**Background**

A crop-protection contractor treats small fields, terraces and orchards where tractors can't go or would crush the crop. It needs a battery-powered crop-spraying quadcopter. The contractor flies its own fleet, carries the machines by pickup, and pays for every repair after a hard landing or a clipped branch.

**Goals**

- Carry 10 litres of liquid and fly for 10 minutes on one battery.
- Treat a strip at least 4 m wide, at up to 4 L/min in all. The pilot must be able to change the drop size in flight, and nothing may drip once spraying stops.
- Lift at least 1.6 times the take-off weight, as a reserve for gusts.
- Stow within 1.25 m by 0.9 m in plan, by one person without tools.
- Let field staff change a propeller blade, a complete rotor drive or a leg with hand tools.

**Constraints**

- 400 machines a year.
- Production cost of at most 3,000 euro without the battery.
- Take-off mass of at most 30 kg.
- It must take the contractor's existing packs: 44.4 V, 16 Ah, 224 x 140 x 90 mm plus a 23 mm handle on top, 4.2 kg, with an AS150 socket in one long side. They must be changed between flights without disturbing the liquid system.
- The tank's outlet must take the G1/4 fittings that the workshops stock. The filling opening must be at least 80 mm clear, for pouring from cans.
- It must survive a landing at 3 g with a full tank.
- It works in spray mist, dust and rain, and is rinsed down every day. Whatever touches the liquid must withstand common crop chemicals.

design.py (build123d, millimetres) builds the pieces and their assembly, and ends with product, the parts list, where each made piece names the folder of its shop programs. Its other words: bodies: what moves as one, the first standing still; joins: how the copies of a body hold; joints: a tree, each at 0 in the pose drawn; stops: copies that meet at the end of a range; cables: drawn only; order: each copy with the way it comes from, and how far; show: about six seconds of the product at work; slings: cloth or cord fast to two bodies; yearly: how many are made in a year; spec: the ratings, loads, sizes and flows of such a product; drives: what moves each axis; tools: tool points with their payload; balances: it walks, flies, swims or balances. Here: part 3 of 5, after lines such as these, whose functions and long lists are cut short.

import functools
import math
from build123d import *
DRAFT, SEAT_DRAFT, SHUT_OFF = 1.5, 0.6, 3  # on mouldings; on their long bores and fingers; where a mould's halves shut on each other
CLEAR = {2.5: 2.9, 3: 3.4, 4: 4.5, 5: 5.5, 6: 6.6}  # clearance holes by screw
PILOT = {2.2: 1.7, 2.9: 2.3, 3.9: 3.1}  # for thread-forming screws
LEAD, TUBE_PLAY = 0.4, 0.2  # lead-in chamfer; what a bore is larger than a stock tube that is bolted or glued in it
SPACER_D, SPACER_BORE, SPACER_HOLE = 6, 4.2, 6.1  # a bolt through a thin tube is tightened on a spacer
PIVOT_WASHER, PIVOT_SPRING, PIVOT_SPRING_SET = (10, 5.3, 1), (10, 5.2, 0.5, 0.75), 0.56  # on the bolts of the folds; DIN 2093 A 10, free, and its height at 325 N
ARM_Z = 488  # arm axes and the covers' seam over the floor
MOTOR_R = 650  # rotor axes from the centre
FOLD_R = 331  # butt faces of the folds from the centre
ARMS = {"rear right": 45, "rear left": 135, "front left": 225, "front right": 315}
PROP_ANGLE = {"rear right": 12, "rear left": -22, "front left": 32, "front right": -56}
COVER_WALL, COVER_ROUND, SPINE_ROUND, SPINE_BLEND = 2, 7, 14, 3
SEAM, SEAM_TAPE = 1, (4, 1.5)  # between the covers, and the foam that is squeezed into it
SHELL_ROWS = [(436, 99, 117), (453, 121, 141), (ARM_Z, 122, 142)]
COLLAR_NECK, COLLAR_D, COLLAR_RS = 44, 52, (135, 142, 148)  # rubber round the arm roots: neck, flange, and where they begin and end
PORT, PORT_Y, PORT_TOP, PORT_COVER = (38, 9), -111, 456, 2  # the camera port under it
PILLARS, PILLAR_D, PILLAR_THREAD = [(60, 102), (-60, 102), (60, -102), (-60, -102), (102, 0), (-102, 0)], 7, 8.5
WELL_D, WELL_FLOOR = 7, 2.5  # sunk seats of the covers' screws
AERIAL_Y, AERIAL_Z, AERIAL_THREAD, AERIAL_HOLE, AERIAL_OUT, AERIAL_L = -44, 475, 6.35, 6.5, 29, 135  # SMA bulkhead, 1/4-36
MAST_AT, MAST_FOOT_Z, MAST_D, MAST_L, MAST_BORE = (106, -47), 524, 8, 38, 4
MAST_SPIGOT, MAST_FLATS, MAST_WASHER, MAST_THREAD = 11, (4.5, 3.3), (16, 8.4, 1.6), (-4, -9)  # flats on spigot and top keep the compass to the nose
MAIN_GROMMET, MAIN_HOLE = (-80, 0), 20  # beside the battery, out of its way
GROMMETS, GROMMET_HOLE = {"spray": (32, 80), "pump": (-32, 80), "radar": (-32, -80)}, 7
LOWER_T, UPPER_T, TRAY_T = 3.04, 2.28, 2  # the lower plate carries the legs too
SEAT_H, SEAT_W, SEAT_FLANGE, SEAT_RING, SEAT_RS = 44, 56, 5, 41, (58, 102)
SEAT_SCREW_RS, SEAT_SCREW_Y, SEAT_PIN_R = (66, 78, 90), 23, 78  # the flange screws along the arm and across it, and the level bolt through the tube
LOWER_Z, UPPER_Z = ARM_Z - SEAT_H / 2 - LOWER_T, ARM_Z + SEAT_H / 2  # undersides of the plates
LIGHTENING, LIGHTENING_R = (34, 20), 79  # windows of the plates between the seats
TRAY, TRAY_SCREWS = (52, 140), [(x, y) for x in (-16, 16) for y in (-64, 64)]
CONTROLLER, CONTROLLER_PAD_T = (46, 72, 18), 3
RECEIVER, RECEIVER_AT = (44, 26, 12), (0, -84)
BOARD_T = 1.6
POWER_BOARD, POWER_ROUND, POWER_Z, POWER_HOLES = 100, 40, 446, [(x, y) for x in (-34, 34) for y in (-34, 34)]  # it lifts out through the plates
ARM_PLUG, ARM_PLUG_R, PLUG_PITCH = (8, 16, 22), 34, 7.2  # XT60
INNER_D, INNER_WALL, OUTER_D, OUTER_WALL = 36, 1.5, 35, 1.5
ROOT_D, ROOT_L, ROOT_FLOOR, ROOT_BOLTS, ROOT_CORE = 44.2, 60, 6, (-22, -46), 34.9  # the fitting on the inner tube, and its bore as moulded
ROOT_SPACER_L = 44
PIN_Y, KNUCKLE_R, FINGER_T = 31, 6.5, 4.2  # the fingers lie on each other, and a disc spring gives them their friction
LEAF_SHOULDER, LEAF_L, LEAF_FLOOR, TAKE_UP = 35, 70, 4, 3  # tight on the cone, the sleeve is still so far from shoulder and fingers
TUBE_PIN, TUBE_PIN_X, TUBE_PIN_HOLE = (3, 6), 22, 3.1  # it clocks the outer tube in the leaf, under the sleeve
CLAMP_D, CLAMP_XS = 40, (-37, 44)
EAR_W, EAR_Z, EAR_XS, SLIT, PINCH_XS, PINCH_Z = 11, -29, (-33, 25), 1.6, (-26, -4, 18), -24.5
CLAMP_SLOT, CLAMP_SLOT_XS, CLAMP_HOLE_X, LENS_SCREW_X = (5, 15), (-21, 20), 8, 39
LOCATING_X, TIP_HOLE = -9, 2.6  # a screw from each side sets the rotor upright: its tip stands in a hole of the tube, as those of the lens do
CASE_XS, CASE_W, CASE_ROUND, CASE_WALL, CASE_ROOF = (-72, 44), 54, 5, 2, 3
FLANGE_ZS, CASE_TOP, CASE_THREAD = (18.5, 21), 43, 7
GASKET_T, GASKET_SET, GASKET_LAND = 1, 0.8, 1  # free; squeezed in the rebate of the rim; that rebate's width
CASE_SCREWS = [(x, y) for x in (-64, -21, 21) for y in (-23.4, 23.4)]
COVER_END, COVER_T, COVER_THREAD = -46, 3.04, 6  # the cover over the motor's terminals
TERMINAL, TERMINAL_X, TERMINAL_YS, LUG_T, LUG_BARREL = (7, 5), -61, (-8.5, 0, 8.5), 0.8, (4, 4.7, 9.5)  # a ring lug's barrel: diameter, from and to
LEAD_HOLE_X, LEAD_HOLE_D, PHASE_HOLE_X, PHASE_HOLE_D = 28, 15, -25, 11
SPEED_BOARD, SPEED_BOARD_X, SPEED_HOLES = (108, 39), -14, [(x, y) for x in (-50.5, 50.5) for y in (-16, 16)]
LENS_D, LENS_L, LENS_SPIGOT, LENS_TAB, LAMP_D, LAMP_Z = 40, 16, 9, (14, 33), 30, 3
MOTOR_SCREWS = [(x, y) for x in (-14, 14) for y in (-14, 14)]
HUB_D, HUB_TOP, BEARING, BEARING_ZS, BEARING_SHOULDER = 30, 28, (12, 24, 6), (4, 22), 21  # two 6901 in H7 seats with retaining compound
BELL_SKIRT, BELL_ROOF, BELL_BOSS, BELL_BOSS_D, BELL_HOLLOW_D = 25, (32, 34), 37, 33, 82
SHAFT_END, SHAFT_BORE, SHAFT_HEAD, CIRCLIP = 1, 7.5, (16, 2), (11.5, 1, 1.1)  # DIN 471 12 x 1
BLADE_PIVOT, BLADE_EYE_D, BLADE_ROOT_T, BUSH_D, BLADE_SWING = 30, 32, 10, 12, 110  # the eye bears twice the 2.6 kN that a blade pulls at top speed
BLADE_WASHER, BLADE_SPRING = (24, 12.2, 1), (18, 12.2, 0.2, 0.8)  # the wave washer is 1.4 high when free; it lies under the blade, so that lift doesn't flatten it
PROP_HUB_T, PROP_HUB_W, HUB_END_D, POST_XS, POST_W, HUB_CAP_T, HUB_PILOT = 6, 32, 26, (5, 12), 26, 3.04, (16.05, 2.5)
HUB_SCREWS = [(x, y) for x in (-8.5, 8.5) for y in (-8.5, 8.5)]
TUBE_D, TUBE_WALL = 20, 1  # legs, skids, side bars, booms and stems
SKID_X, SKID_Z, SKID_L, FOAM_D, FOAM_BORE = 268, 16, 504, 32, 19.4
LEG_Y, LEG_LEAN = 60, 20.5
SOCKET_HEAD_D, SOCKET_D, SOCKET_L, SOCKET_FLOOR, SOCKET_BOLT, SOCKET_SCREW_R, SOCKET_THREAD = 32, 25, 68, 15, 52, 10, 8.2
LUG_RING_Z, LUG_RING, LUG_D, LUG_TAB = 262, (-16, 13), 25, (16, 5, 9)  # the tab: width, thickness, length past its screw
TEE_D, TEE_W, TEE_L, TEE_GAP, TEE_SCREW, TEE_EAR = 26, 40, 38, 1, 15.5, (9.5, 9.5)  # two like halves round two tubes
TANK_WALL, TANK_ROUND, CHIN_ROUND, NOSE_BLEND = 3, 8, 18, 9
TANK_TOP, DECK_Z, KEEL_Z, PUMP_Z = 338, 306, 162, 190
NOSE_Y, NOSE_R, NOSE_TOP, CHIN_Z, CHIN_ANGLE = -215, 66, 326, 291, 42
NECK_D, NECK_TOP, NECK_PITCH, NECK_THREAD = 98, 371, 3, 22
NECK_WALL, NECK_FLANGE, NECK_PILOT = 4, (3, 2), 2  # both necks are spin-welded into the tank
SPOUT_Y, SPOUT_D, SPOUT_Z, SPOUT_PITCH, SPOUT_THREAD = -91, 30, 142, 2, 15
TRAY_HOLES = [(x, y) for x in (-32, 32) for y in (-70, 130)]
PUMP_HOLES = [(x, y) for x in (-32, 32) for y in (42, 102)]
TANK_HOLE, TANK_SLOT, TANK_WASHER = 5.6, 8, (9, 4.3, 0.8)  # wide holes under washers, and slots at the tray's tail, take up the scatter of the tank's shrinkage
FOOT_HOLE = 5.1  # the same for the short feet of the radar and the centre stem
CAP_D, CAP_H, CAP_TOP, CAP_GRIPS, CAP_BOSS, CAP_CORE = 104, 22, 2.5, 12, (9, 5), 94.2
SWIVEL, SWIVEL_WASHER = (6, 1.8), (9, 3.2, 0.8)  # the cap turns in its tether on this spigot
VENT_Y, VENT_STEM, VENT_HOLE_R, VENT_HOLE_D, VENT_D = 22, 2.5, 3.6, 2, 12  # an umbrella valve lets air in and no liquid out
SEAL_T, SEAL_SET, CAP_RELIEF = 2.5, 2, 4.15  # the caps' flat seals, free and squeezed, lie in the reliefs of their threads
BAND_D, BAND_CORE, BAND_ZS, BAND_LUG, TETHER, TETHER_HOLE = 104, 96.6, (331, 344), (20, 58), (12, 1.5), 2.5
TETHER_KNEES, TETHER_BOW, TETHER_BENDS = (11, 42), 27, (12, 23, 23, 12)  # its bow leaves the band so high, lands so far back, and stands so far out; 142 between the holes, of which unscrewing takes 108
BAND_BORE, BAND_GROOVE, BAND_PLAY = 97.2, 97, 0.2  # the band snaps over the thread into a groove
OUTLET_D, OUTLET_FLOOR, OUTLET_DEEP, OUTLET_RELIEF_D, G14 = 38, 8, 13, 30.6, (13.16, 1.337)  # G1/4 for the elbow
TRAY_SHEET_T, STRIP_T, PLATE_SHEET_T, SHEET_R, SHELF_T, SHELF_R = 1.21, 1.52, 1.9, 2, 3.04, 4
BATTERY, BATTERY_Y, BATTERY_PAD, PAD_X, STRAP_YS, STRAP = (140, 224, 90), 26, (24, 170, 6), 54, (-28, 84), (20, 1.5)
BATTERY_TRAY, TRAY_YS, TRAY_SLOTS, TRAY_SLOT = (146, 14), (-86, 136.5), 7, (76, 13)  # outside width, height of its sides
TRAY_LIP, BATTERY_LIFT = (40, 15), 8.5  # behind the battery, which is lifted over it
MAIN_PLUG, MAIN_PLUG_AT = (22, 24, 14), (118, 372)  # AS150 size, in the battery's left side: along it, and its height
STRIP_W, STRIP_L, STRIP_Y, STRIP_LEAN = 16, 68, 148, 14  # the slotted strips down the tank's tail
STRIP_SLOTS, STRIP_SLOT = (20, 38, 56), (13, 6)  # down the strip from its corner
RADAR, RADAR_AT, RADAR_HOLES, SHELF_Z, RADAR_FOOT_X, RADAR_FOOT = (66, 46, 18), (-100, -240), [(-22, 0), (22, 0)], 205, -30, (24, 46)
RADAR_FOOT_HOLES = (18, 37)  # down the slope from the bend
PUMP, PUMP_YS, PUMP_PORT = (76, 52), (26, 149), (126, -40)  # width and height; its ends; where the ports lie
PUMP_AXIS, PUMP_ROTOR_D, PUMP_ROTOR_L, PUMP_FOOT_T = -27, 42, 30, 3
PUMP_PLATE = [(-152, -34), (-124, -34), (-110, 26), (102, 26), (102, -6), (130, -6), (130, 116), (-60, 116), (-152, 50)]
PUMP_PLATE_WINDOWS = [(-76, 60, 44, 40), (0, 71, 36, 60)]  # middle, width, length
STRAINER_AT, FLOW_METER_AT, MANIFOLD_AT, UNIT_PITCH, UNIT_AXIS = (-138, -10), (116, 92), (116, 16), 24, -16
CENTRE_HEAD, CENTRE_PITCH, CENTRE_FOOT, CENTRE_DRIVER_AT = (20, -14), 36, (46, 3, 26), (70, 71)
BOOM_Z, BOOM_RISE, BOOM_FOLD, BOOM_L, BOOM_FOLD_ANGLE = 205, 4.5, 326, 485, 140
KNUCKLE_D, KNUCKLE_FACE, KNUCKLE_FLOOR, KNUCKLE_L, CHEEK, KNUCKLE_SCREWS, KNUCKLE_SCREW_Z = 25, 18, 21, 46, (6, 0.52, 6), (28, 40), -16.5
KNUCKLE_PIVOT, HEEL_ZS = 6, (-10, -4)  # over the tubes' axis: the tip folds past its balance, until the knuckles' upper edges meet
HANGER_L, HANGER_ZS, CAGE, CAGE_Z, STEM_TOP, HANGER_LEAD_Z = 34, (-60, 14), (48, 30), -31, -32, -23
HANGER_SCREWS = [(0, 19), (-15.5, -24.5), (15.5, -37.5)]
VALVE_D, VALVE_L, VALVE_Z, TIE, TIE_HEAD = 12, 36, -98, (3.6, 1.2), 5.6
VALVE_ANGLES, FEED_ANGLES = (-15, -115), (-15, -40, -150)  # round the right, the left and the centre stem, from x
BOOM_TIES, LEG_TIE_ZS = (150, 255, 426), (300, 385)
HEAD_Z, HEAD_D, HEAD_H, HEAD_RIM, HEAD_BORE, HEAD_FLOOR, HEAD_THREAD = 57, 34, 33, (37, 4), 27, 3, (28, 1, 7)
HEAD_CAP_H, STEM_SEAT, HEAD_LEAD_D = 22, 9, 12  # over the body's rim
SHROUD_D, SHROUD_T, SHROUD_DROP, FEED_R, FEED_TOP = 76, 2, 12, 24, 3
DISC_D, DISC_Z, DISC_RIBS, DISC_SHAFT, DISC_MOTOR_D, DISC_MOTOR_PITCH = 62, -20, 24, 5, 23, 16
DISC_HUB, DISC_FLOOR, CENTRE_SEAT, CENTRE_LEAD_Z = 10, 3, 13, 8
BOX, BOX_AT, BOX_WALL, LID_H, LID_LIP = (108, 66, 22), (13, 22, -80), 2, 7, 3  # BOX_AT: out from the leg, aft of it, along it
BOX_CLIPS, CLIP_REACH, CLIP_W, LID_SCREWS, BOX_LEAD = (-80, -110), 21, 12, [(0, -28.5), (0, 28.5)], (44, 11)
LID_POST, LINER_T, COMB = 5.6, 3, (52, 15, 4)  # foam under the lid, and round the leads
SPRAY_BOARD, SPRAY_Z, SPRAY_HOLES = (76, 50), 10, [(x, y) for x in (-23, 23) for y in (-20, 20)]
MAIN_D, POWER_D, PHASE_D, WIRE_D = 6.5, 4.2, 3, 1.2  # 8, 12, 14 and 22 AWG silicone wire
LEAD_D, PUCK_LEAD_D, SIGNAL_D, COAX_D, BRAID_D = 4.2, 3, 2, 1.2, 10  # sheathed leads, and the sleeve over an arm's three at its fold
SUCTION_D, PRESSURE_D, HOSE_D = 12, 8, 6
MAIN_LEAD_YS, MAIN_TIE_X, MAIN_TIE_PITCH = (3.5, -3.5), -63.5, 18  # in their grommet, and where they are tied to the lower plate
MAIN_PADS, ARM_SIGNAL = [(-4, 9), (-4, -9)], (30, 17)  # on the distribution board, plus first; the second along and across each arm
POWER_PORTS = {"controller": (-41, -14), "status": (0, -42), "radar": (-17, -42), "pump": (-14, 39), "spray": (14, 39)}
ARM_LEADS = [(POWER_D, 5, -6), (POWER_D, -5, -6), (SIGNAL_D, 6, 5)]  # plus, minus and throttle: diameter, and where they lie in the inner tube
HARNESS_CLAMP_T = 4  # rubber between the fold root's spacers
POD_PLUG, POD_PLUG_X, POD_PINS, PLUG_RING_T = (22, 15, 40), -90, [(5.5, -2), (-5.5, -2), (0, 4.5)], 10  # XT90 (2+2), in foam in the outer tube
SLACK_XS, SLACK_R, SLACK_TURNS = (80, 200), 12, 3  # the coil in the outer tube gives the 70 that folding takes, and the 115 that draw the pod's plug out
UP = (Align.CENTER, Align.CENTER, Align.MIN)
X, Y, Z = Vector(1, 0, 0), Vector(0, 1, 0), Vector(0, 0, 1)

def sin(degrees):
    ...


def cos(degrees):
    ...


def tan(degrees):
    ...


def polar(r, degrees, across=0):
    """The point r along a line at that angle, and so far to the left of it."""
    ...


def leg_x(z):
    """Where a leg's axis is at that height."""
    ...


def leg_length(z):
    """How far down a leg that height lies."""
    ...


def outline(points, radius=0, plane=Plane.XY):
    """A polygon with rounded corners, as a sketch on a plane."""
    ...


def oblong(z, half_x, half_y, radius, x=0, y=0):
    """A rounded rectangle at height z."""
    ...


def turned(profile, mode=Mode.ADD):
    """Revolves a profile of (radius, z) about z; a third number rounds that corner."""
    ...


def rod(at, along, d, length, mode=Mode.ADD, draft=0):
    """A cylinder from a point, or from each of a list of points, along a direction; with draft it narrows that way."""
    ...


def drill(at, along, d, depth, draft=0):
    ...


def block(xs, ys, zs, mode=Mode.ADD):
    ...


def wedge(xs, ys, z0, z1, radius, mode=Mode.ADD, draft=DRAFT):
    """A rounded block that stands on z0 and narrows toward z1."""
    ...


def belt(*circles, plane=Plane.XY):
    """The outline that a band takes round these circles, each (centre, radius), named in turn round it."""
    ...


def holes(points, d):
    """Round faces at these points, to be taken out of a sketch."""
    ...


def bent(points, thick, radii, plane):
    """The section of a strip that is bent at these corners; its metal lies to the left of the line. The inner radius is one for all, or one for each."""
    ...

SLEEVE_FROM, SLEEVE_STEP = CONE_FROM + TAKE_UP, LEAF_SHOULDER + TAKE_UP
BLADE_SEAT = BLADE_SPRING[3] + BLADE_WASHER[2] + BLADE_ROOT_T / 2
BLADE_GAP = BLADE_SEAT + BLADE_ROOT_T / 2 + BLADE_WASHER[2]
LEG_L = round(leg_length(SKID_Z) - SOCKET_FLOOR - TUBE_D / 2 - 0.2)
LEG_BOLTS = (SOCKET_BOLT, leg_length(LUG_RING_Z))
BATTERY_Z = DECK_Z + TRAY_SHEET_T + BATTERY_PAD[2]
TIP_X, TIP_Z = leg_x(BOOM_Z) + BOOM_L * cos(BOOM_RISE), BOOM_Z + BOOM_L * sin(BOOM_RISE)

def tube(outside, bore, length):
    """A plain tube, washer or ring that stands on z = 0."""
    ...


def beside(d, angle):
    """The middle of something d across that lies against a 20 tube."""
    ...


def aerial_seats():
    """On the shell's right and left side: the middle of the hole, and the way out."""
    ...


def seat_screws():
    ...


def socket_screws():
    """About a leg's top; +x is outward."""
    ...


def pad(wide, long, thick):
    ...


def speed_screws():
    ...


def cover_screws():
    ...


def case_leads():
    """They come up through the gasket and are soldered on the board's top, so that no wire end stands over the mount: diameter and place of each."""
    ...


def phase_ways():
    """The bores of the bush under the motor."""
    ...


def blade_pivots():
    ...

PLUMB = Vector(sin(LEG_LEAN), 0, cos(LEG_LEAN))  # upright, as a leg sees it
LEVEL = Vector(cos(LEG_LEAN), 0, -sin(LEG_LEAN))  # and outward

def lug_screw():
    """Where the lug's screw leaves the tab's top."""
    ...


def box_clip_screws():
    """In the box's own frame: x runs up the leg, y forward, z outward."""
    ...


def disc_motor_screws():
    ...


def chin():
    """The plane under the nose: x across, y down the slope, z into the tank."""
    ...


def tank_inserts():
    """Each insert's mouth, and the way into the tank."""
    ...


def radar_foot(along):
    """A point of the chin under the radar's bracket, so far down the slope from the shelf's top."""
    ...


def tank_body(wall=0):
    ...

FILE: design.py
def make_tank():
    with BuildPart() as tank:
        add(tank_body())
        add(tank_body(TANK_WALL), mode=Mode.SUBTRACT)
        drill((0, NOSE_Y, NOSE_TOP), -Z, NECK_D - 2 * NECK_PILOT, TANK_WALL + 1)
        drill((0, SPOUT_Y, KEEL_Z), Z, SPOUT_D - 2 * NECK_PILOT, TANK_WALL + 1)
    return tank.part


def neck_profile(d, length):
    """Its flange lies on the tank at z = 0."""
    r, (wide, thick) = d / 2, NECK_FLANGE
    bore, pilot = r - NECK_WALL, r - NECK_PILOT - 0.1
    return [(bore, length), (r - 1.5, length), (r, length - 1.5), (r, thick + 1.5), (r + 1.5, thick), (r + wide - 1, thick), (r + wide, thick - 1), (r + wide, 0), (pilot, 0), (pilot, -TANK_WALL), (bore, -TANK_WALL)]


def band_groove():
    return (BAND_ZS[0] - BAND_PLAY - NOSE_TOP, BAND_ZS[1] + BAND_PLAY - NOSE_TOP)


def make_filler_neck():
    with BuildPart() as neck:
        turned(neck_profile(NECK_D, NECK_TOP - NOSE_TOP))
        low, high = band_groove()
        turned([(BAND_GROOVE / 2, low), (NECK_D / 2, low), (NECK_D / 2, high), (BAND_GROOVE / 2, high)], Mode.SUBTRACT)
    return neck.part


def make_outlet_neck():
    with BuildPart() as neck:
        turned(neck_profile(SPOUT_D, KEEL_Z - SPOUT_Z))
    return neck.part


def filler_cap_moulding():
    """Its origin is the middle of the roof's underside."""
    r, low = CAP_D / 2, CAP_TOP - CAP_H
    with BuildPart() as cap:
        rod((0, 0, low), Z, CAP_D, CAP_H, draft=SEAT_DRAFT)
        fillet(cap.faces().sort_by(Axis.Z)[-1].edges(), 2)
        with PolarLocations(r - 1, CAP_GRIPS, 15):
            with Locations((0, 0, low)):
                Cone(2.6, 2.2, CAP_H - 3, align=UP)
        rod((0, 0, CAP_TOP), Z, CAP_BOSS[0], CAP_BOSS[1], draft=DRAFT)
        drill((0, 0, 0), -Z, CAP_CORE, -low, draft=-SEAT_DRAFT)
        rod((0, 0, CAP_TOP + CAP_BOSS[1]), Z, *SWIVEL)
        drill((0, 0, CAP_TOP + CAP_BOSS[1] + SWIVEL[1]), -Z, PILOT[2.9], CAP_BOSS[1] + SWIVEL[1])
        with Locations((0, VENT_Y)):
            Cylinder(VENT_STEM / 2, CAP_TOP, align=UP, mode=Mode.SUBTRACT)
            with PolarLocations(VENT_HOLE_R, 3):
                Cylinder(VENT_HOLE_D / 2, CAP_TOP, align=UP, mode=Mode.SUBTRACT)
    return cap.part


def make_filler_cap():
    with BuildPart() as cap:
        add(filler_cap_moulding())
        drill((0, 0, 0), -Z, NECK_D, CAP_H)  # thread and its relief
    return cap.part


def make_cap_seal():
    return tube(NECK_D + 0.4, NECK_D - 14, SEAL_T)


def make_vent_valve():
    """Its rim lies on the roof's underside, at z = 0."""
    stem, r = VENT_STEM / 2, VENT_D / 2
    with BuildPart() as valve:
        turned([(0, -1.6), (2.5, -1.5), (r, -0.5), (r, 0), (r - 1, 0), (2.5, -0.6), (stem, -0.6), (stem, CAP_TOP), (stem + 0.5, CAP_TOP), (stem - 0.4, CAP_TOP + 2), (0, CAP_TOP + 2)])
    return valve.part


def neck_band_moulding():
    high = BAND_ZS[1] - BAND_ZS[0]
    with BuildPart() as band:
        rod((0, 0, 0), Z, BAND_D, high, draft=DRAFT)
        wedge((-BAND_LUG[0] / 2, BAND_LUG[0] / 2), (-BAND_LUG[1], -NECK_D / 2 + 2), 0, high, 2, draft=SEAT_DRAFT)
        for x in (-5.1, 5.1):
            wedge((x - 2.9, x + 2.9), (-BAND_LUG[1] + 2, 0.8 - BAND_D / 2), high, 2, 1, Mode.SUBTRACT, SEAT_DRAFT)
        drill((0, 0, high), -Z, BAND_CORE, high, draft=-SEAT_DRAFT)
        drill((0, 0, 0), Z, NECK_D + 2 * LEAD, 1, draft=45)
    return band.part


def make_neck_band():
    with BuildPart() as band:
        add(neck_band_moulding())
        drill((0, 0, 0), Z, BAND_BORE, BAND_ZS[1] - BAND_ZS[0])
        drill((0, -BAND_LUG[1], (BAND_ZS[1] - BAND_ZS[0]) / 2), Y, PILOT[2.2], 7)
    return band.part


def tether_line():
    """The tether's inner face, (y, z) from the band's screw to past the cap's."""
    top = NECK_TOP + SEAL_SET + CAP_TOP + CAP_BOSS[1] - sum(BAND_ZS) / 2
    leave, land = TETHER_KNEES
    out, over = TETHER_BOW, top - leave + land  # the legs of its bow lie at 45 degrees
    return [(0, -6), (0, leave), (-out, leave + out), (over / 2 - out, leave + out + over / 2), (land, top), (BAND_LUG[1] + 7, top)]

def make_tether():
    line = tether_line()
    with BuildPart() as tether:
        extrude(bent(line, TETHER[1], TETHER_BENDS, Plane.YZ), TETHER[0] / 2, both=True)
        drill((0, 0, 0), -Y, TETHER_HOLE, 3)
        drill((0, BAND_LUG[1], line[-1][1]), Z, SWIVEL[0] + 0.5, 3)
    return tether.part


def outlet_cap_profile():
    r, top = OUTLET_D / 2, OUTLET_DEEP
    return [(G14[0] / 2, -OUTLET_FLOOR), (r - 2, -OUTLET_FLOOR), (r, 2 - OUTLET_FLOOR), (r, top - LEAD), (r - LEAD, top), (SPOUT_D / 2, top), (SPOUT_D / 2, 0), (G14[0] / 2, 0)]


def make_outlet_cap():
    with BuildPart() as cap:
        turned(outlet_cap_profile())
        drill((0, 0, 0), Z, OUTLET_RELIEF_D, CAP_RELIEF)
    return cap.part


def make_outlet_seal():
    return tube(SPOUT_D - 0.4, SPOUT_D - 10, SEAL_T)


def make_elbow():
    """Push-in elbow G1/4 for 12 mm tube: the thread points to -z, the tube goes in from +x."""
    with BuildPart() as elbow:
        with BuildSketch():
            RegularPolygon(8, 6, major_radius=False)
        extrude(amount=5.5)
        rod((0, 0, 0), -Z, G14[0], 7)
        rod((0, 0, 5.5), Z, 20, 22)
        rod((0, 0, 17.5), X, 19, 27)
        rod((27, 0, 17.5), X, 16, 3)
        drill((0, 0, -7), Z, 8.4, 30)
        drill((0, 0, 17.5), X, 8, 30)
        drill((9, 0, 17.5), X, 12.2, 21)
    return elbow.part


def tray_slots():
    return [(0, BATTERY_Y + (k - (TRAY_SLOTS - 1) / 2) * 22) for k in range(TRAY_SLOTS)]


def make_battery_tray():
    half, high = BATTERY_TRAY[0] / 2, BATTERY_TRAY[1]
    with BuildPart() as tray:
        extrude(bent([(-half, high), (-half, 0), (half, 0), (half, high)], TRAY_SHEET_T, SHEET_R, Plane.XZ.offset(-TRAY_YS[0])), TRAY_YS[1] - TRAY_YS[0], dir=Y)
        back = TRAY_YS[1] + SHEET_R + TRAY_SHEET_T
        extrude(bent([(TRAY_YS[1] - 1, 0), (back, 0), (back, TRAY_LIP[1])], TRAY_SHEET_T, SHEET_R, Plane.YZ), TRAY_LIP[0] / 2, both=True)
        with BuildSketch():
            with Locations(tray_slots()):
                SlotOverall(*TRAY_SLOT)
            add(holes(TRAY_HOLES[::2], TANK_HOLE))
            with Locations(TRAY_HOLES[1::2]):
                SlotOverall(TANK_SLOT, TANK_HOLE, rotation=90)
        extrude(amount=TRAY_SHEET_T, mode=Mode.SUBTRACT)
    return tray.part


def make_battery_pad():
    return pad(*BATTERY_PAD)


def strip_line():
    """A tail strip's underside, (y, z) about its screw."""
    corner = STRIP_Y - TRAY_HOLES[1][1]
    return [(-8, 0), (corner, 0), (corner + STRIP_L * sin(STRIP_LEAN), -STRIP_L * cos(STRIP_LEAN))]


def make_tail_strip():
    line = strip_line()
    with BuildPart() as strip:
        extrude(bent(line, STRIP_T, SHEET_R, Plane.YZ), STRIP_W / 2, both=True)
        drill((0, 0, 0), Z, CLEAR[4], STRIP_T)
        with BuildSketch(Plane((0, *line[1]), x_dir=(0, sin(STRIP_LEAN), -cos(STRIP_LEAN)), z_dir=(0, cos(STRIP_LEAN), sin(STRIP_LEAN)))):
            with Locations(*((along, 0) for along in STRIP_SLOTS)):
                SlotOverall(*STRIP_SLOT)
        extrude(amount=STRIP_T, mode=Mode.SUBTRACT)
    return strip.part


def make_battery():
    wide, long, high = BATTERY
    with BuildPart() as battery:
        Box(wide, long, high, align=UP)
        fillet(battery.edges(), 5)
        extrude(bent([(-36, high - 1), (-26, high + 16), (30, high + 16), (40, high - 1)], 7, 10, Plane.YZ), 12, both=True)  # handle
        for side in (-1, 1):
            block((-wide / 2 + 14, wide / 2 - 14), (side * long / 2, side * (long / 2 - 2)), (20, high - 14), Mode.SUBTRACT)
        y, z = MAIN_PLUG_AT[0] - BATTERY_Y, MAIN_PLUG_AT[1] - BATTERY_Z
        block((-wide / 2, -wide / 2 + 10), (y - MAIN_PLUG[1] / 2 + 0.02, y + MAIN_PLUG[1] / 2 - 0.02), (z - MAIN_PLUG[2] / 2, z + MAIN_PLUG[2] / 2), Mode.SUBTRACT)
    return battery.part


def make_main_plug():
    with BuildPart() as plug:
        Box(*MAIN_PLUG, align=(Align.MAX, Align.CENTER, Align.CENTER))
        fillet(plug.edges().filter_by(Axis.X), 3)
    return plug.part


def make_battery_strap():
    """Round the tray's underside and the battery's top; its origin lies under the tray."""
    bend = SHEET_R + TRAY_SHEET_T
    low, high, top = BATTERY_TRAY[0] / 2 - bend, BATTERY[0] / 2 - 5, BATTERY_Z - DECK_Z + BATTERY[2] - 5
    corners = [((-low, bend), bend), ((low, bend), bend), ((low, BATTERY_TRAY[1]), bend), ((high, top), 5), ((-high, top), 5), ((-low, BATTERY_TRAY[1]), bend)]
    with BuildPart() as strap:
        for grow, mode in ((STRAP[1], Mode.ADD), (0, Mode.SUBTRACT)):
            rim = belt(*((centre, r + grow) for centre, r in corners), plane=Plane.XZ).face().outer_wire()
            extrude(Face(rim), STRAP[0] / 2, both=True, mode=mode)
    return strap.part


def unit_screws():
    """The strainer, the flow meter and the manifold hang on two screws each."""
    return [(x, y + side * UNIT_PITCH / 2) for x, y in (STRAINER_AT, FLOW_METER_AT, MANIFOLD_AT) for side in (-1, 1)]


def make_pump_plate():
    with BuildPart() as plate:
        with BuildSketch():
            add(outline(PUMP_PLATE, 6))
            for x, y, wide, long in PUMP_PLATE_WINDOWS:
                add(oblong(0, wide / 2, long / 2, 8, x, y), mode=Mode.SUBTRACT)
            add(holes(PUMP_HOLES, TANK_HOLE) + holes(unit_screws(), CLEAR[3]), mode=Mode.SUBTRACT)
        extrude(amount=PLATE_SHEET_T)
    return plate.part


def make_pump():
    """It hangs under z = 0; the inlet is on the left."""
    (wide, high), (front, back), (y, z) = PUMP, PUMP_YS, PUMP_PORT
    with BuildPart() as pump:
        extrude(oblong(0, wide / 2, 37, 6, y=72), -PUMP_FOOT_T)
        rod((0, front + PUMP_ROTOR_L + 1, PUMP_AXIS), Y, 49, 40)
        rod((0, front + 4, PUMP_AXIS), Y, 35, PUMP_ROTOR_L)  # stator
        with BuildSketch(Plane.XZ.offset(-92)):
            with Locations((0, -high / 2 - 0.5)):
                RectangleRounded(54, high - 1, 10)
        extrude(amount=92 - back)
        rod((0, y, z), -X, 17, wide / 2)
        rod((0, y, z), X, 14, wide / 2)
        drill((-wide / 2, y, z), X, 12.2, 12)
        drill((wide / 2, y, z), -X, 8.2, 12)
        drill((0, front, PUMP_AXIS), Y, 6.05, 60)
        drill([(x, y, 0) for x, y in PUMP_HOLES], -Z, TANK_HOLE, PUMP_FOOT_T)  # its feet are ordered with these holes
    return pump.part


def make_pump_rotor():
    r = PUMP_ROTOR_D / 2
    with BuildPart() as rotor:
        turned([(0, 0), (r - 2, 0), (r, 2), (r, PUMP_ROTOR_L), (18, PUMP_ROTOR_L), (18, 3.9), (3, 3.9), (3, 58), (0, 58)])
        with PolarLocations(12, 6):
            Cylinder(3, 8, mode=Mode.SUBTRACT)
    return rotor.part


def inline_unit(body_d, body_l, ports):
    """A hose unit that hangs under z = 0 on two M3 screws; ports: (at, along, hose diameter, reach)."""
    with BuildPart() as part:
        block((-7, 7), (-UNIT_PITCH / 2 - 5, UNIT_PITCH / 2 + 5), (0, UNIT_AXIS))
        rod((0, -body_l / 2, UNIT_AXIS), Y, body_d, body_l)
        for y, along, hose, reach in ports:
            rod((0, y, UNIT_AXIS), along, hose + 5, reach)
        for y, along, hose, reach in ports:
            drill((0, y, UNIT_AXIS), along, hose - 2.5, reach)
            drill(Vector(0, y, UNIT_AXIS) + along * (reach - 10), along, hose + 0.2, 10)
        drill([(0, side * UNIT_PITCH / 2, 0) for side in (-1, 1)], -Z, 3, 7)
    return part.part


def make_strainer():
    return inline_unit(30, 44, [(0, Y, 12, 36), (0, -Y, 12, 36)])


def make_flow_meter():
    return inline_unit(28, 26, [(0, Y, 8, 29), (0, -Y, 8, 29)])


def make_manifold():
    return inline_unit(18, 36, [(0, Y, 8, 28), (0, -Y, 6, 28), (0, X, 6, 20), (0, -Z, 6, 20)])


def radar_shelf():
    """The bracket's shelf in plan, from the bend forward and out to the radar."""
    (x, y), half = RADAR_AT, RADAR_FOOT[0] / 2
    left, front, back = x - RADAR[0] / 2, y - RADAR[1] / 2, y + RADAR[1] / 2
    return [(RADAR_FOOT_X - half, back), (left, back), (left, front), (RADAR_FOOT_X + half, front)]


def radar_screws():
    return [(RADAR_AT[0] + x, RADAR_AT[1] + y) for x, y in RADAR_HOLES]


def make_radar_bracket():
    """Drawn about the corner between its top face and its foot's."""
    corner, half = radar_foot(0), RADAR_FOOT[0] / 2
    shelf = [(x - corner.X, y - corner.Y) for x, y in radar_shelf()]
    slope = Vector(0, cos(CHIN_ANGLE), -sin(CHIN_ANGLE))
    with BuildPart() as bracket:
        extrude(bent([(RADAR_FOOT[1] * slope.Y, RADAR_FOOT[1] * slope.Z), (0, 0), (shelf[0][1], 0)], SHELF_T, SHELF_R, Plane.YZ), half, both=True)
        with BuildSketch():
            add(outline([(half, shelf[0][1]), *shelf[1:]]))
            add(holes([(x - corner.X, y - corner.Y) for x, y in radar_screws()], CLEAR[3]), mode=Mode.SUBTRACT)
        extrude(amount=-SHELF_T)
        drill([slope * along for along in RADAR_FOOT_HOLES], -chin().z_dir, FOOT_HOLE, SHELF_T)
    return bracket.part


# ---- Where everything sits

def at(point, z=Z, x=None):
    """A place with its z along that direction."""
    return Location(Plane(point, x_dir=x, z_dir=z))


def each(frames, *places):
    """The same places in each of these frames."""
    return [frame * place for frame in frames for place in places]


def spots(points, z, up=Z):
    return [at((x, y, z), up) for x, y in points]


def bolted(frames, points, along, half):
    """The places of through bolts, and of their nuts: each bears so far to its side of a point."""
    return (each(frames, *(at(Vector(point) + way * reach, way) for point, reach in zip(points, half))) for way in (along, -along))


ALONG_X, OVER = Rot(0, 90, 0), Rot(0, 180, 0)
SIDES = {"right": Location(), "left": Rot(0, 0, 180)}
ARM = [Pos(0, 0, ARM_Z) * Rot(0, 0, angle) for angle in ARMS.values()]
FOLD, UNIT, MOTOR = each(ARM, Pos(FOLD_R, 0, 0)), each(ARM, Pos(MOTOR_R, 0, 0)), each(ARM, Pos(MOTOR_R, 0, CASE_TOP))
ROTOR = [motor * Rot(0, 0, PROP_ANGLE[name] - angle) for motor, (name, angle) in zip(MOTOR, ARMS.items())]
HUB = each(ROTOR, Pos(0, 0, BELL_BOSS))
BLADE = each(HUB, *(Rot(0, 0, turn) * Pos(BLADE_PIVOT, 0, PROP_HUB_T + BLADE_SEAT) for turn in (0, 180)))
LENS = each(UNIT, at((CLAMP_XS[1], 0, 0), X, -Z))
LEG = each(SIDES.values(), *(Pos(leg_x(LOWER_Z), y, LOWER_Z) * Rot(0, -LEG_LEAN, 0) for y in (LEG_Y, -LEG_Y)))  # right rear, right front, left front, left rear
LUG = each(LEG, Pos(0, 0, -leg_length(LUG_RING_Z)))
BOOM = each(SIDES.values(), Pos(leg_x(BOOM_Z), 0, BOOM_Z) * Rot(0, -BOOM_RISE, 0))
KNEE, TIP = each(BOOM, Pos(BOOM_FOLD, 0, 0)), each(SIDES.values(), at((TIP_X, 0, TIP_Z), -Y, X))
KNUCKLE = each(KNEE, *SIDES.values())
HEAD = [Pos(x, y, HEAD_Z) * Rot(0, 0, angle) for (x, y), angle in zip([(TIP_X, 0), (-TIP_X, 0), CENTRE_HEAD], FEED_ANGLES)]
VALVE_TIE = [Pos(side * TIP_X, 0, TIP_Z + VALVE_Z) * Rot(0, 0, angle) for side, angle in zip((1, -1), VALVE_ANGLES)]
SKID_TEE = each(each(LEG, at((0, 0, -leg_length(SKID_Z)), X, Y)), Location(), OVER)
BAR_TEE = each([leg * at((0, 0, -leg_length(BOOM_Z)), X, Z * way) for leg, way in zip(LEG, (1, -1, 1, -1))], Location(), OVER)
BOOM_TEE = each(each(BOOM, at((0, 0, 0), -Z, Y)), Location(), OVER)
LEG_BOX = LEG[0] * at(BOX_AT, X, Z)
NOSE = at((0, -SHELL_ROWS[-1][1], ARM_Z), -Y, X)
FILLER, OUTLET = Pos(0, NOSE_Y, NECK_TOP + SEAL_SET), Pos(0, SPOUT_Y, SPOUT_Z - SEAL_SET)
TETHER_FOOT = Vector(0, NOSE_Y - BAND_LUG[1], sum(BAND_ZS) / 2)
DECK, PLATE_TOP, UNDER_PLATE = DECK_Z + TRAY_SHEET_T, UPPER_Z + UPPER_T, PUMP_Z - PLATE_SHEET_T
CONTROLLER_Z, SPEED_Z, HUB_TOP_Z = PLATE_TOP + TRAY_T + CONTROLLER_PAD_T, FLANGE_ZS[1] + GASKET_T, PROP_HUB_T + BLADE_GAP + HUB_CAP_T
FINGERS_HALF, CHEEKS_HALF, LUG_SEAT = 4.5 * FINGER_T, CHEEK[2] + 0.02, SPEED_Z + BOARD_T + TERMINAL[1]
PIVOT = each(FOLD, at((0, PIN_Y, -FINGERS_HALF), -Z)) + each(KNEE, at((0, CHEEKS_HALF, KNUCKLE_PIVOT), Y))  # on the nut's side of each fold
PIVOT_NUT = each(PIVOT, Pos(0, 0, PIVOT_WASHER[2] + PIVOT_SPRING_SET))
TERMINALS = [(TERMINAL_X, y) for y in TERMINAL_YS]
ON_BOOM, ON_RIGHT_LEG, ON_LEFT_LEG = [(HOSE_D, 0), (LEAD_D, 24)], [(LEAD_D, angle) for angle in (-33, -11, 11, 33)], [(LEAD_D, 0)]  # what the ties hold
BOOM_TIE = [boom * at((x, 0, 0), -X * side, Y * side) for boom, side in zip(BOOM, (1, -1)) for x in BOOM_TIES]
RIGHT_TIE = LEG[0] * Pos(0, 0, -leg_length(LEG_TIE_ZS[0])) * Rot(0, 0, 25)
LEFT_TIE = [leg * Pos(0, 0, -leg_length(z)) * Rot(0, 0, angle) for leg, angle in zip(LEG[2:], (20, -20)) for z in LEG_TIE_ZS]

PLACES = {
    "Lower plate": [Pos(0, 0, LOWER_Z)], "Upper plate": [Pos(0, 0, UPPER_Z)], "Shell": [Location()], "Canopy": [Location()], "Tank": [Location()],
    "Arm seat": each(ARM, Pos(SEAT_RS[0], 0, 0)),
    "Seat screw": spots(seat_screws(), LOWER_Z, -Z) + spots(seat_screws(), PLATE_TOP),
    "Seat spacer": each(ARM, at((SEAT_PIN_R, -SEAT_RING / 2, 0), Y)),
    "Pillar": spots(PILLARS, LOWER_Z + LOWER_T),
    "Cover screw": spots(PILLARS, LOWER_Z - WELL_FLOOR, -Z) + spots(PILLARS, PLATE_TOP + WELL_FLOOR),
    "Power board": [Pos(0, 0, POWER_Z)],
    "Board screw": spots(POWER_HOLES, POWER_Z + BOARD_T) + each([LEG_BOX], *spots(SPRAY_HOLES, SPRAY_Z + BOARD_T)),
    "Arm plug": each(ARM, Pos(ARM_PLUG_R, 0, POWER_Z + BOARD_T - ARM_Z)),
    "Grommet": spots([MAIN_GROMMET], SHELL_ROWS[0][0] + COVER_WALL), "Lead grommet": spots(GROMMETS.values(), SHELL_ROWS[0][0] + COVER_WALL),
    "Main tie": [at((MAIN_TIE_X, 0, LOWER_Z), X, Y)],
    "Side seal": [Pos(0, 0, ARM_Z) * Rot(0, 0, angle) for angle in (0, 90, 180)], "Nose seal": [Pos(0, 0, ARM_Z), Pos(0, 0, ARM_Z + SEAM_TAPE[1]) * OVER],
    "Aerial": [at(seat, out.cross(Y) * out.X, out) for seat, out in aerial_seats()],
    "Aerial nut": [at(seat - out * COVER_WALL, -out) for seat, out in aerial_seats()],
    "Status window": [NOSE], "Status lamp": [NOSE * Pos(0, 0, 1)],
    "Port cover": [at((0, PORT_Y + 5 * tan(DRAFT), PORT_TOP - 5), (0, -cos(DRAFT), -sin(DRAFT)), X)],
    "Mast": [Pos(*MAST_AT, MAST_FOOT_Z)], "Puck": [Pos(*MAST_AT, MAST_FOOT_Z + MAST_L)],
    "Mast washer": spots([MAST_AT], MAST_FOOT_Z - COVER_WALL, -Z), "Mast nut": spots([MAST_AT], MAST_FOOT_Z - COVER_WALL - MAST_WASHER[2], -Z),
    "Controller tray": [Pos(0, 0, PLATE_TOP)], "Damping pad": [Pos(0, 0, PLATE_TOP + TRAY_T)], "Flight controller": [Pos(0, 0, CONTROLLER_Z)], "Receiver": [Pos(*RECEIVER_AT, PLATE_TOP)],
    "Tray screw": spots(TRAY_SCREWS, PLATE_TOP + TRAY_T), "Tray nut": spots(TRAY_SCREWS, UPPER_Z, -Z),

    "Arm collar": each(ARM, Pos(COLLAR_RS[1], 0, 0) * ALONG_X), "Inner tube": each(ARM, Pos(SEAT_RS[0], 0, 0) * ALONG_X),
    "Root spacer": each(FOLD, *(at((x, -ROOT_SPACER_L / 2, 0), Y) for x in ROOT_BOLTS)), "Harness clamp": each(FOLD, at((ROOT_BOLTS[0] - SPACER_D / 2 - HARNESS_CLAMP_T, 0, 0), X, Y)),
    "Fold root": FOLD, "Fold leaf": FOLD, "Outer tube": each(FOLD, Pos(LEAF_FLOOR, 0, 0) * ALONG_X), "Lock sleeve": each(FOLD, Pos(SLEEVE_FROM, 0, 0) * ALONG_X),
    "Fold bolt": each(FOLD, Pos(0, PIN_Y, FINGERS_HALF)), "Pivot washer": PIVOT, "Pivot spring": each(PIVOT, Pos(0, 0, PIVOT_WASHER[2])), "Fold nut": PIVOT_NUT[:4],
    "Tube pin": each(FOLD, at((TUBE_PIN_X, OUTER_D / 2 - OUTER_WALL - 0.5, 0), Y)),
    "Pod plug": each(UNIT, at((POD_PLUG_X, 0, 0), X, Y)), "Plug ring": each(UNIT, at((POD_PLUG_X + (POD_PLUG[2] - PLUG_RING_T) / 2, 0, 0), X, Y)),
    "Motor mount": UNIT, "Case gasket": each(UNIT, Pos(0, 0, FLANGE_ZS[1])), "Controller case": each(UNIT, Pos(0, 0, FLANGE_ZS[1])), "Speed board": each(UNIT, Pos(SPEED_BOARD_X, 0, SPEED_Z)),
    "Pinch screw": each(UNIT, *(at((x, EAR_W / 2, PINCH_Z), Y) for x in PINCH_XS)),
    "Case screw": each(UNIT, *spots(CASE_SCREWS, FLANGE_ZS[0], -Z)),
    "Speed board screw": each(UNIT, *spots(speed_screws(), SPEED_Z + BOARD_T)),
    "Rear lens": LENS[:2], "Front lens": LENS[2:], "Lamp board": each(LENS, Pos(0, 0, LAMP_Z - BOARD_T)),
    **{name: each(UNIT, *(at((x, side * CLAMP_D / 2, 0), Y * side) for side in (1, -1))) for name, x in (("Lens screw", LENS_SCREW_X), ("Locating screw", LOCATING_X))},
    "Phase terminal": each(UNIT, *spots(TERMINALS, SPEED_Z + BOARD_T)), "Ring lug": each(UNIT, *spots(TERMINALS, LUG_SEAT)), "Terminal screw": each(UNIT, *spots(TERMINALS, LUG_SEAT + LUG_T)),
    "Cover gasket": each(UNIT, Pos(0, 0, CASE_TOP - GASKET_SET)), "Terminal cover": each(UNIT, Pos(0, 0, CASE_TOP)), "Terminal cover screw": each(UNIT, *spots(cover_screws(), CASE_TOP + COVER_T)),
    "Motor base": MOTOR, "Stator": MOTOR, "Motor screw": each(MOTOR, *spots(MOTOR_SCREWS, -CASE_ROOF, -Z)), "Lead bush": each(MOTOR, Pos(PHASE_HOLE_X, 0, -CASE_ROOF)),
    "Bearing outer ring": each(MOTOR, *(Pos(0, 0, z) for z in BEARING_ZS)), "Bearing inner ring": each(ROTOR, *(Pos(0, 0, z) for z in BEARING_ZS)),
    "Magnet ring": ROTOR, "Motor bell": ROTOR, "Motor shaft": ROTOR, "Circlip": each(ROTOR, Pos(0, 0, BEARING_ZS[0] - CIRCLIP[1])),
    "Propeller hub": HUB, "Hub cap": each(HUB, Pos(0, 0, PROP_HUB_T + BLADE_GAP)), "Hub screw": each(HUB, *spots(HUB_SCREWS, HUB_TOP_Z)), "Blade bolt": each(HUB, *spots(blade_pivots(), HUB_TOP_Z)),
    "Blade CCW": BLADE[0:2] + BLADE[4:6], "Blade CW": BLADE[2:4] + BLADE[6:8], "Blade bush": each(BLADE, Pos(0, 0, -BLADE_SEAT)),
    "Blade washer": each(BLADE, Pos(0, 0, BLADE_SPRING[3] - BLADE_SEAT), Pos(0, 0, BLADE_ROOT_T / 2)), "Blade spring": each(BLADE, Pos(0, 0, -BLADE_SEAT)),

    "Leg socket": LEG, "Leg boot": LEG, "Leg": each(LEG, Pos(0, 0, -SOCKET_FLOOR - LEG_L)), "Tank lug": LUG, "Leg spacer": each(LEG, *(at((0, -SOCKET_D / 2, -down), Y) for down in LEG_BOLTS)),
    "Socket screw": each(LEG, *(at(LEVEL * x + Y * y + PLUMB * LOWER_T, PLUMB) for x, y in socket_screws())),
    "Lug screw": each(LUG, at(lug_screw() - PLUMB * LUG_TAB[1], -PLUMB)),
    "Tee half": SKID_TEE + BAR_TEE + BOOM_TEE, "Tee screw": each(SKID_TEE + BAR_TEE + BOOM_TEE, Pos(TEE_SCREW, TEE_SCREW, TEE_EAR[1])),
    "Skid": each(LEG[1::2], at((0, LEG_Y - SKID_L / 2, -leg_length(SKID_Z)), Y, X)),
    "Skid sleeve": each(SIDES.values(), *(at((SKID_X, side * (LEG_Y + TEE_W / 2), SKID_Z), Y * side) for side in (1, -1))),
    "Side bar": each(LEG[1::2], at((0, TUBE_D / 2, -leg_length(BOOM_Z)), Y, X)),
    "Leg box": [LEG_BOX], "Leg box lid": [LEG_BOX * Pos(0, 0, BOX[2])], "Spray board": [LEG_BOX * Pos(0, 0, SPRAY_Z)],
    "Lid liner": [LEG_BOX * Pos(0, 0, BOX[2] + LID_H - LID_LIP - BOX_WALL - LINER_T)], "Lead comb": [LEG_BOX * at((BOX_WALL - BOX[0] / 2, 0, BOX[2]), (cos(DRAFT), 0, sin(DRAFT)), -Y)],
    "Lid screw": each([LEG_BOX], *spots(LID_SCREWS, BOX[2] + LID_H - LID_LIP)),
    "Box clip": each(LEG[:1], *(Pos(0, 0, along) for along in BOX_CLIPS)), "Clip screw": each([LEG_BOX], *spots(box_clip_screws(), -2, -Z)),

    "Inner boom": each(BOOM, Pos(TUBE_D / 2, 0, 0) * ALONG_X), "Outer boom": each(KNEE, Pos(KNUCKLE_FLOOR, 0, 0) * ALONG_X), "Boom knuckle": KNUCKLE,
    "Knuckle washer": each(KNEE, at((0, -0.5, KNUCKLE_PIVOT), Y)), "Knuckle bolt": each(KNEE, at((0, -CHEEKS_HALF, KNUCKLE_PIVOT), -Y)), "Knuckle nut": PIVOT_NUT[4:],
    "Hanger face": TIP, "Hanger back": each(TIP, OVER), "Hanger screw": each(TIP, *spots(HANGER_SCREWS, TEE_EAR[1])),
    "Disc driver": each(TIP, Pos(0, CAGE_Z, TEE_D / 2 + 0.5)) + [at((*CENTRE_DRIVER_AT, UNDER_PLATE), -Z, Y)],
    "Stem": each(HEAD[:2], Pos(0, 0, HEAD_H + STEM_SEAT)), "Centre stem": each(HEAD[2:], Pos(0, 0, HEAD_H + STEM_SEAT)),
    "Centre foot": [Pos(*CENTRE_HEAD, KEEL_Z)], "Foot screw": each([Pos(*CENTRE_HEAD, KEEL_Z)], *spots([(side * CENTRE_PITCH / 2, 0) for side in (-1, 1)], -CENTRE_FOOT[1], -Z)),
    "Head body": HEAD, "Head cap": each(HEAD, Pos(0, 0, HEAD_H)), "Shroud": HEAD, "Head bush": each(HEAD, Pos(0, 0, HEAD_H)),
    "Feed insert": each(HEAD, Pos(FEED_R, 0, FEED_TOP)), "Feed fitting": each(HEAD, Pos(FEED_R, 0, FEED_TOP)),
    "Foot bush": [Pos(*CENTRE_HEAD, KEEL_Z) * at((0, SOCKET_D / 2 + 0.5, -CENTRE_LEAD_Z), -Y)],
    "Disc stator": each(HEAD, Pos(0, 0, HEAD_FLOOR)), "Disc rotor": each(HEAD, Pos(0, 0, HEAD_FLOOR)), "Disc motor screw": each(HEAD, *spots(disc_motor_screws(), -SHROUD_T, -Z)),
    "Shaft seal": each(HEAD, Pos(0, 0, -SHROUD_T)), "Disc": each(HEAD, Pos(0, 0, DISC_Z)), "Disc screw": each(HEAD, at((0, 0, DISC_Z), -Z)),
    "Drip valve": each(VALVE_TIE, Pos(*beside(VALVE_D, 0))), "Valve tie": VALVE_TIE, "Boom tie": BOOM_TIE, "Right leg tie": [RIGHT_TIE], "Left leg tie": LEFT_TIE,

    "Insert": [at(mouth, -way) for mouth, way in tank_inserts()],
    "Filler neck": [Pos(0, NOSE_Y, NOSE_TOP)], "Outlet neck": [at((0, SPOUT_Y, KEEL_Z), -Z)],
    "Filler cap": [FILLER], "Cap seal": [Pos(0, NOSE_Y, NECK_TOP)], "Neck band": [Pos(0, NOSE_Y, BAND_ZS[0])], "Tether": [Pos(TETHER_FOOT)],
    "Tether screw": [at(TETHER_FOOT - Y * TETHER[1], -Y)], "Vent valve": [FILLER * Pos(0, VENT_Y)],
    "Swivel washer": [FILLER * Pos(0, 0, CAP_TOP + CAP_BOSS[1] + SWIVEL[1])], "Swivel screw": [FILLER * Pos(0, 0, CAP_TOP + CAP_BOSS[1] + SWIVEL[1] + SWIVEL_WASHER[2])],
    "Outlet cap": [OUTLET], "Outlet seal": [OUTLET], "Elbow": [OUTLET * at((0, 0, -OUTLET_FLOOR), -Z, -X)],
    "Battery tray": [Pos(0, 0, DECK_Z)], "Tail strip": spots(TRAY_HOLES[1::2], DECK), "Strip screw": spots(TRAY_HOLES[1::2], DECK + STRIP_T),

    "Deck washer": spots(TRAY_HOLES[::2], DECK), "Deck screw": spots(TRAY_HOLES[::2], DECK + TANK_WASHER[2]),
    "Battery pad": spots([(side * PAD_X, BATTERY_Y) for side in (-1, 1)], DECK), "Battery": [Pos(0, BATTERY_Y, BATTERY_Z)], "Battery strap": spots([(0, y) for y in STRAP_YS], DECK_Z),
    "Main plug": [Pos(10 - BATTERY[0] / 2, *MAIN_PLUG_AT)],
    "Pump plate": [Pos(0, 0, UNDER_PLATE)], "Pump": [Pos(0, 0, UNDER_PLATE)], "Pump rotor": [at((0, PUMP_YS[0], UNDER_PLATE + PUMP_AXIS), Y)],
    "Pump washer": spots(PUMP_HOLES, UNDER_PLATE - PUMP_FOOT_T, -Z), "Pump screw": spots(PUMP_HOLES, UNDER_PLATE - PUMP_FOOT_T - TANK_WASHER[2], -Z),
    "Strainer": [Pos(*STRAINER_AT, UNDER_PLATE)], "Flow meter": [Pos(*FLOW_METER_AT, UNDER_PLATE)], "Manifold": [Pos(*MANIFOLD_AT, UNDER_PLATE)], "Unit screw": spots(unit_screws(), PUMP_Z),
    "Radar bracket": [Pos(radar_foot(0))], "Radar": [at((*RADAR_AT, SHELF_Z - SHELF_T), -Z, X)], "Radar screw": spots(radar_screws(), SHELF_Z),
    "Bracket screw": [at(radar_foot(along) - chin().z_dir * SHELF_T, -chin().z_dir) for along in RADAR_FOOT_HOLES],
}
PLACES["Root bolt"], PLACES["Root nut"] = bolted(FOLD, [X * x for x in ROOT_BOLTS], -Y, [ROOT_SPACER_L / 2] * 2)
PLACES["Seat bolt"], PLACES["Seat nut"] = bolted(ARM, [X * SEAT_PIN_R], -Y, [SEAT_RING / 2])
PLACES["Leg bolt"], PLACES["Leg nut"] = bolted(LEG, [-Z * down for down in LEG_BOLTS], -Y, [SOCKET_D / 2] * 2)
PLACES["Knuckle screw"], PLACES["Pinch nut"] = bolted(KNUCKLE, [(-x, 0, KNUCKLE_SCREW_Z) for x in KNUCKLE_SCREWS], Y, [EAR_W / 2 - (x - KNUCKLE_FACE - 2.75) * tan(SEAT_DRAFT) for x in KNUCKLE_SCREWS])


# ---- Cables and hoses

def on(frame, *points):
    """These points of a frame, as the product sees them."""
    return [(frame * Pos(point)).position for point in points]


def run(d, finish, *way):
    """A cable round these corners, bent as gently as there is room for. A body's name among them carries what follows."""
    carrier, corners = "frame", []
    for entry in way:
        if isinstance(entry, str):
            carrier = entry
        else:
            corners.append((carrier, Vector(entry)))
    legs = [b - a for (_, a), (_, b) in zip(corners, corners[1:])]
    ways = [leg.normalized() for leg in legs]
    turns = [0, *(tan(a.get_angle(b) / 2) for a, b in zip(ways, ways[1:])), 0]
    room = [leg.length / (a + b + 1e-6) for leg, a, b in zip(legs, turns, turns[1:])]
    through = [(*corners[0], ways[0])]
    for (carrier, corner), turn, before, after, *radii in zip(corners[1:-1], turns[1:], ways, ways[1:], room, room[1:]):
        radius = min(*radii, 8 * d)
        crown = [(corner + (after - before).normalized() * radius * (math.hypot(1, turn) - 1), (before + after).normalized())] if turn > 0.4 else []
        through += [(carrier, *point) for point in [(corner - before * radius * turn, before), *crown, (corner + after * radius * turn, after)]]
    through.append((*corners[-1], ways[-1]))
    kept = [a for a, b in zip(through, through[1:]) if (a[1] - b[1]).length > 0.5] + through[-1:]
    return {"d": d, "finish": finish, "through": [[carrier, [round(v, 2) for v in point], [round(v, 4) for v in heading]] for carrier, point, heading in kept]}


RED, BLACK, ORANGE, HOSE = "#c8281e rubber", "black rubber", "#e0703c rubber", "#e8923c plastic"
BOARD_TOP, UNDER_FRAME, UNDER_SHELL = POWER_Z + BOARD_T, LOWER_Z - 4.5, SHELL_ROWS[0][0] - 16


def slack(start):
    """The corners round a lead's coil in the outer tube, from that angle on."""
    quarters = round(4 * SLACK_TURNS)
    return [(SLACK_XS[0] + (SLACK_XS[1] - SLACK_XS[0]) * k / quarters, *polar(SLACK_R * (math.sqrt(2) if 0 < k < quarters else 0.8), start + 90 * k)) for k in range(quarters + 1)]


def arm_cables(k, name):
    """Supply and signal through the fold to the pod's plug, and on to the speed controller; from there to the windings and the lamp."""
    arm, fold, pod, moving = ARM[k], FOLD[k], UNIT[k], f"{name} arm"
    board, plug = BOARD_TOP - ARM_Z, BOARD_TOP + ARM_PLUG[2] - ARM_Z
    starts = [[(ARM_PLUG_R, side * PLUG_PITCH / 2, plug), (ARM_PLUG_R, side * PLUG_PITCH / 2, z), (SEAT_PIN_R - 12, y, z)] for side, (_, y, z) in zip((1, -1), ARM_LEADS)]
    starts.append([(*ARM_SIGNAL, board), (*ARM_SIGNAL, ARM_LEADS[2][2]), (SEAT_RS[0], *ARM_LEADS[2][1:])])
    cables = []
    for start, (d, y, z), angle, pin, (_, u, v), colour in zip(starts, ARM_LEADS, (-30, -150, 90), POD_PINS, case_leads(), (RED, BLACK, BLACK)):
        gathered = polar(2.5, angle)  # in the sleeve at the fold
        cables.append(run(d, colour, *on(arm, *start), *on(fold, (ROOT_BOLTS[0] - 12, y, z), (ROOT_BOLTS[0] + 3, y, z), (-4, *gathered)), moving,
                          *on(fold, (SLEEVE_FROM, *gathered), (LEAF_L - 10, *gathered), *slack(angle)), *on(pod, (POD_PLUG_X - 8, *pin), (POD_PLUG_X, *pin))))
        cables.append(run(d, colour, moving, *on(pod, (POD_PLUG_X + POD_PLUG[2], *pin), (LOCATING_X, v, pin[1]), (u, v, pin[1]), (u, v, SPEED_Z - 10), (u, v, SPEED_Z))))
    cables.append(run(BRAID_D, BLACK, *on(fold, (-4, 0, 0)), moving, *on(fold, (SLEEVE_FROM, 0, 0), (LEAF_L - 10, 0, 0))))
    barrel, level, (_, u, v) = TERMINAL_X + LUG_BARREL[2], LUG_SEAT + LUG_BARREL[0] / 2, case_leads()[3]
    cables += [run(PHASE_D, BLACK, moving, *on(pod, (barrel, y, level), (barrel + 5, y, level), *((PHASE_HOLE_X + a, b, z) for z in (level, CASE_TOP - CASE_ROOF, CASE_TOP + 7))))
               for y, (a, b) in zip(TERMINAL_YS, phase_ways())]
    cables.append(run(SIGNAL_D, RED, moving, *on(pod, (u, v, SPEED_Z), (u, v, SPEED_Z - 10), (u, v, 5), (CLAMP_XS[1] + LAMP_Z - BOARD_T, v, 5))))
    return cables


def body_cables():
    """From the battery to the distribution board, and what lies under the covers."""
    (gx, gy), (py, pz), side_x, high = MAIN_GROMMET, MAIN_PLUG_AT, CONTROLLER[0] / 2, CONTROLLER_Z + CONTROLLER[2] / 2
    plug_x, tied, (rx, ry), radio = 10 - BATTERY[0] / 2 - MAIN_PLUG[0], LOWER_Z - 3.5, RECEIVER_AT, PLATE_TOP + RECEIVER[2] / 2
    cables = []
    for side, across, (x, y), colour in zip((1, -1), MAIN_LEAD_YS, MAIN_PADS, (RED, BLACK)):
        out, beside_pack, laid_on = plug_x - 27 - side * 5, UNDER_SHELL - 11.5 + across, BOARD_TOP + MAIN_D / 2
        cables.append(run(MAIN_D, colour, (plug_x, py + side * 5, pz), (out, py + side * 5, pz), (gx - 12, 72, beside_pack), (gx, 36, beside_pack), (gx, gy + across, beside_pack),
                          (gx, gy + across, SHELL_ROWS[0][0]), (gx, gy + across, tied), (-46, gy + across, tied), (x - 14, y, laid_on), (x, y, laid_on)))
    harness, status = POWER_PORTS["controller"], POWER_PORTS["status"]
    cables += [run(LEAD_D, BLACK, (*harness, BOARD_TOP), (*harness, high), (-side_x, harness[1], high)),
               run(SIGNAL_D, BLACK, (*status, BOARD_TOP), (*status, ARM_Z), *on(NOSE, (0, 0, -25), (0, 0, -5))),
               run(PUCK_LEAD_D, BLACK, (*MAST_AT, MAST_FOOT_Z + MAST_L), (*MAST_AT, ARM_Z - 6), (42, -4, ARM_Z - 6), (42, -4, high), (side_x, -4, high))]
    cables += [run(WIRE_D, colour, (RECEIVER[0] / 2, ry + 6, radio + up), (35, ry + 6, radio + up), (35, -26, high + up), (side_x, -26, high + up))
               for up, colour in zip((-WIRE_D, 0, WIRE_D), (BLACK, RED, ORANGE))]
    for seat, out in aerial_seats():
        side = math.copysign(1, out.X)
        cables.append(run(COAX_D, BLACK, (side * RECEIVER[0] / 2, ry - 4, radio), (side * 44, ry - 4, radio), (side * LIGHTENING_R, -10, radio), (side * LIGHTENING_R, -10, AERIAL_Z), seat - out * 20, seat - out * 7))
    return cables


def through_floor(name):
    """From its socket on the distribution board through its grommet; the sockets of pump and spray board lie on their sides."""
    (x, y), hole, lying = POWER_PORTS[name], GROMMETS[name], BOARD_TOP + 5
    start = [(x, y, BOARD_TOP), (x, y, UNDER_FRAME), (*hole, UNDER_FRAME)] if name == "radar" else [(x, y, lying), (x, y + 19, lying), (*hole, lying)]
    return [*start, (*hole, SHELL_ROWS[0][0] + 2), (*hole, UNDER_SHELL)]


def down_left_leg(name, ties):
    line = beside(*ON_LEFT_LEG[0])
    return [*through_floor(name), (-132, math.copysign(94, GROMMETS[name][1]), UNDER_SHELL), *on(ties[1], (16, 0, 22), (*line, 6)), *on(ties[0], (*line, -8))]


def along_boom(side, y, z, wide):
    """Behind a boom from its tee to its hanger; wide is where the line passes the knuckles."""
    boom, sign = BOOM[side], 1 - 2 * side
    return [*on(boom, *((x, sign * across, z) for x, across in ((75, y), (BOOM_TIES[1] + 5, y), (BOOM_FOLD - KNUCKLE_L, wide)))), f"{list(SIDES)[side]} boom tip",
            *on(boom, *((x, sign * across, z) for x, across in ((BOOM_FOLD + KNUCKLE_L, wide), (BOOM_TIES[2] - 8, y), (BOOM_TIES[2] + 5, y), (BOOM_L - HANGER_L, wide))))]


def into_head(head, y):
    """A phase lead through the bush, and glued down the wall past the rotor to the stator's foot."""
    wall, foot = (math.sqrt(r * r - y * y) for r in ((HEAD_BORE - WIRE_D) / 2, DISC_MOTOR_D / 2))
    over = HEAD_H - HEAD_THREAD[2] - WIRE_D / 2
    return on(head, (0, y, HEAD_H + HEAD_CAP_H), (0, y, over), (wall, y, over), (wall, y, HEAD_FLOOR + 4), (foot, y, HEAD_FLOOR + 1))
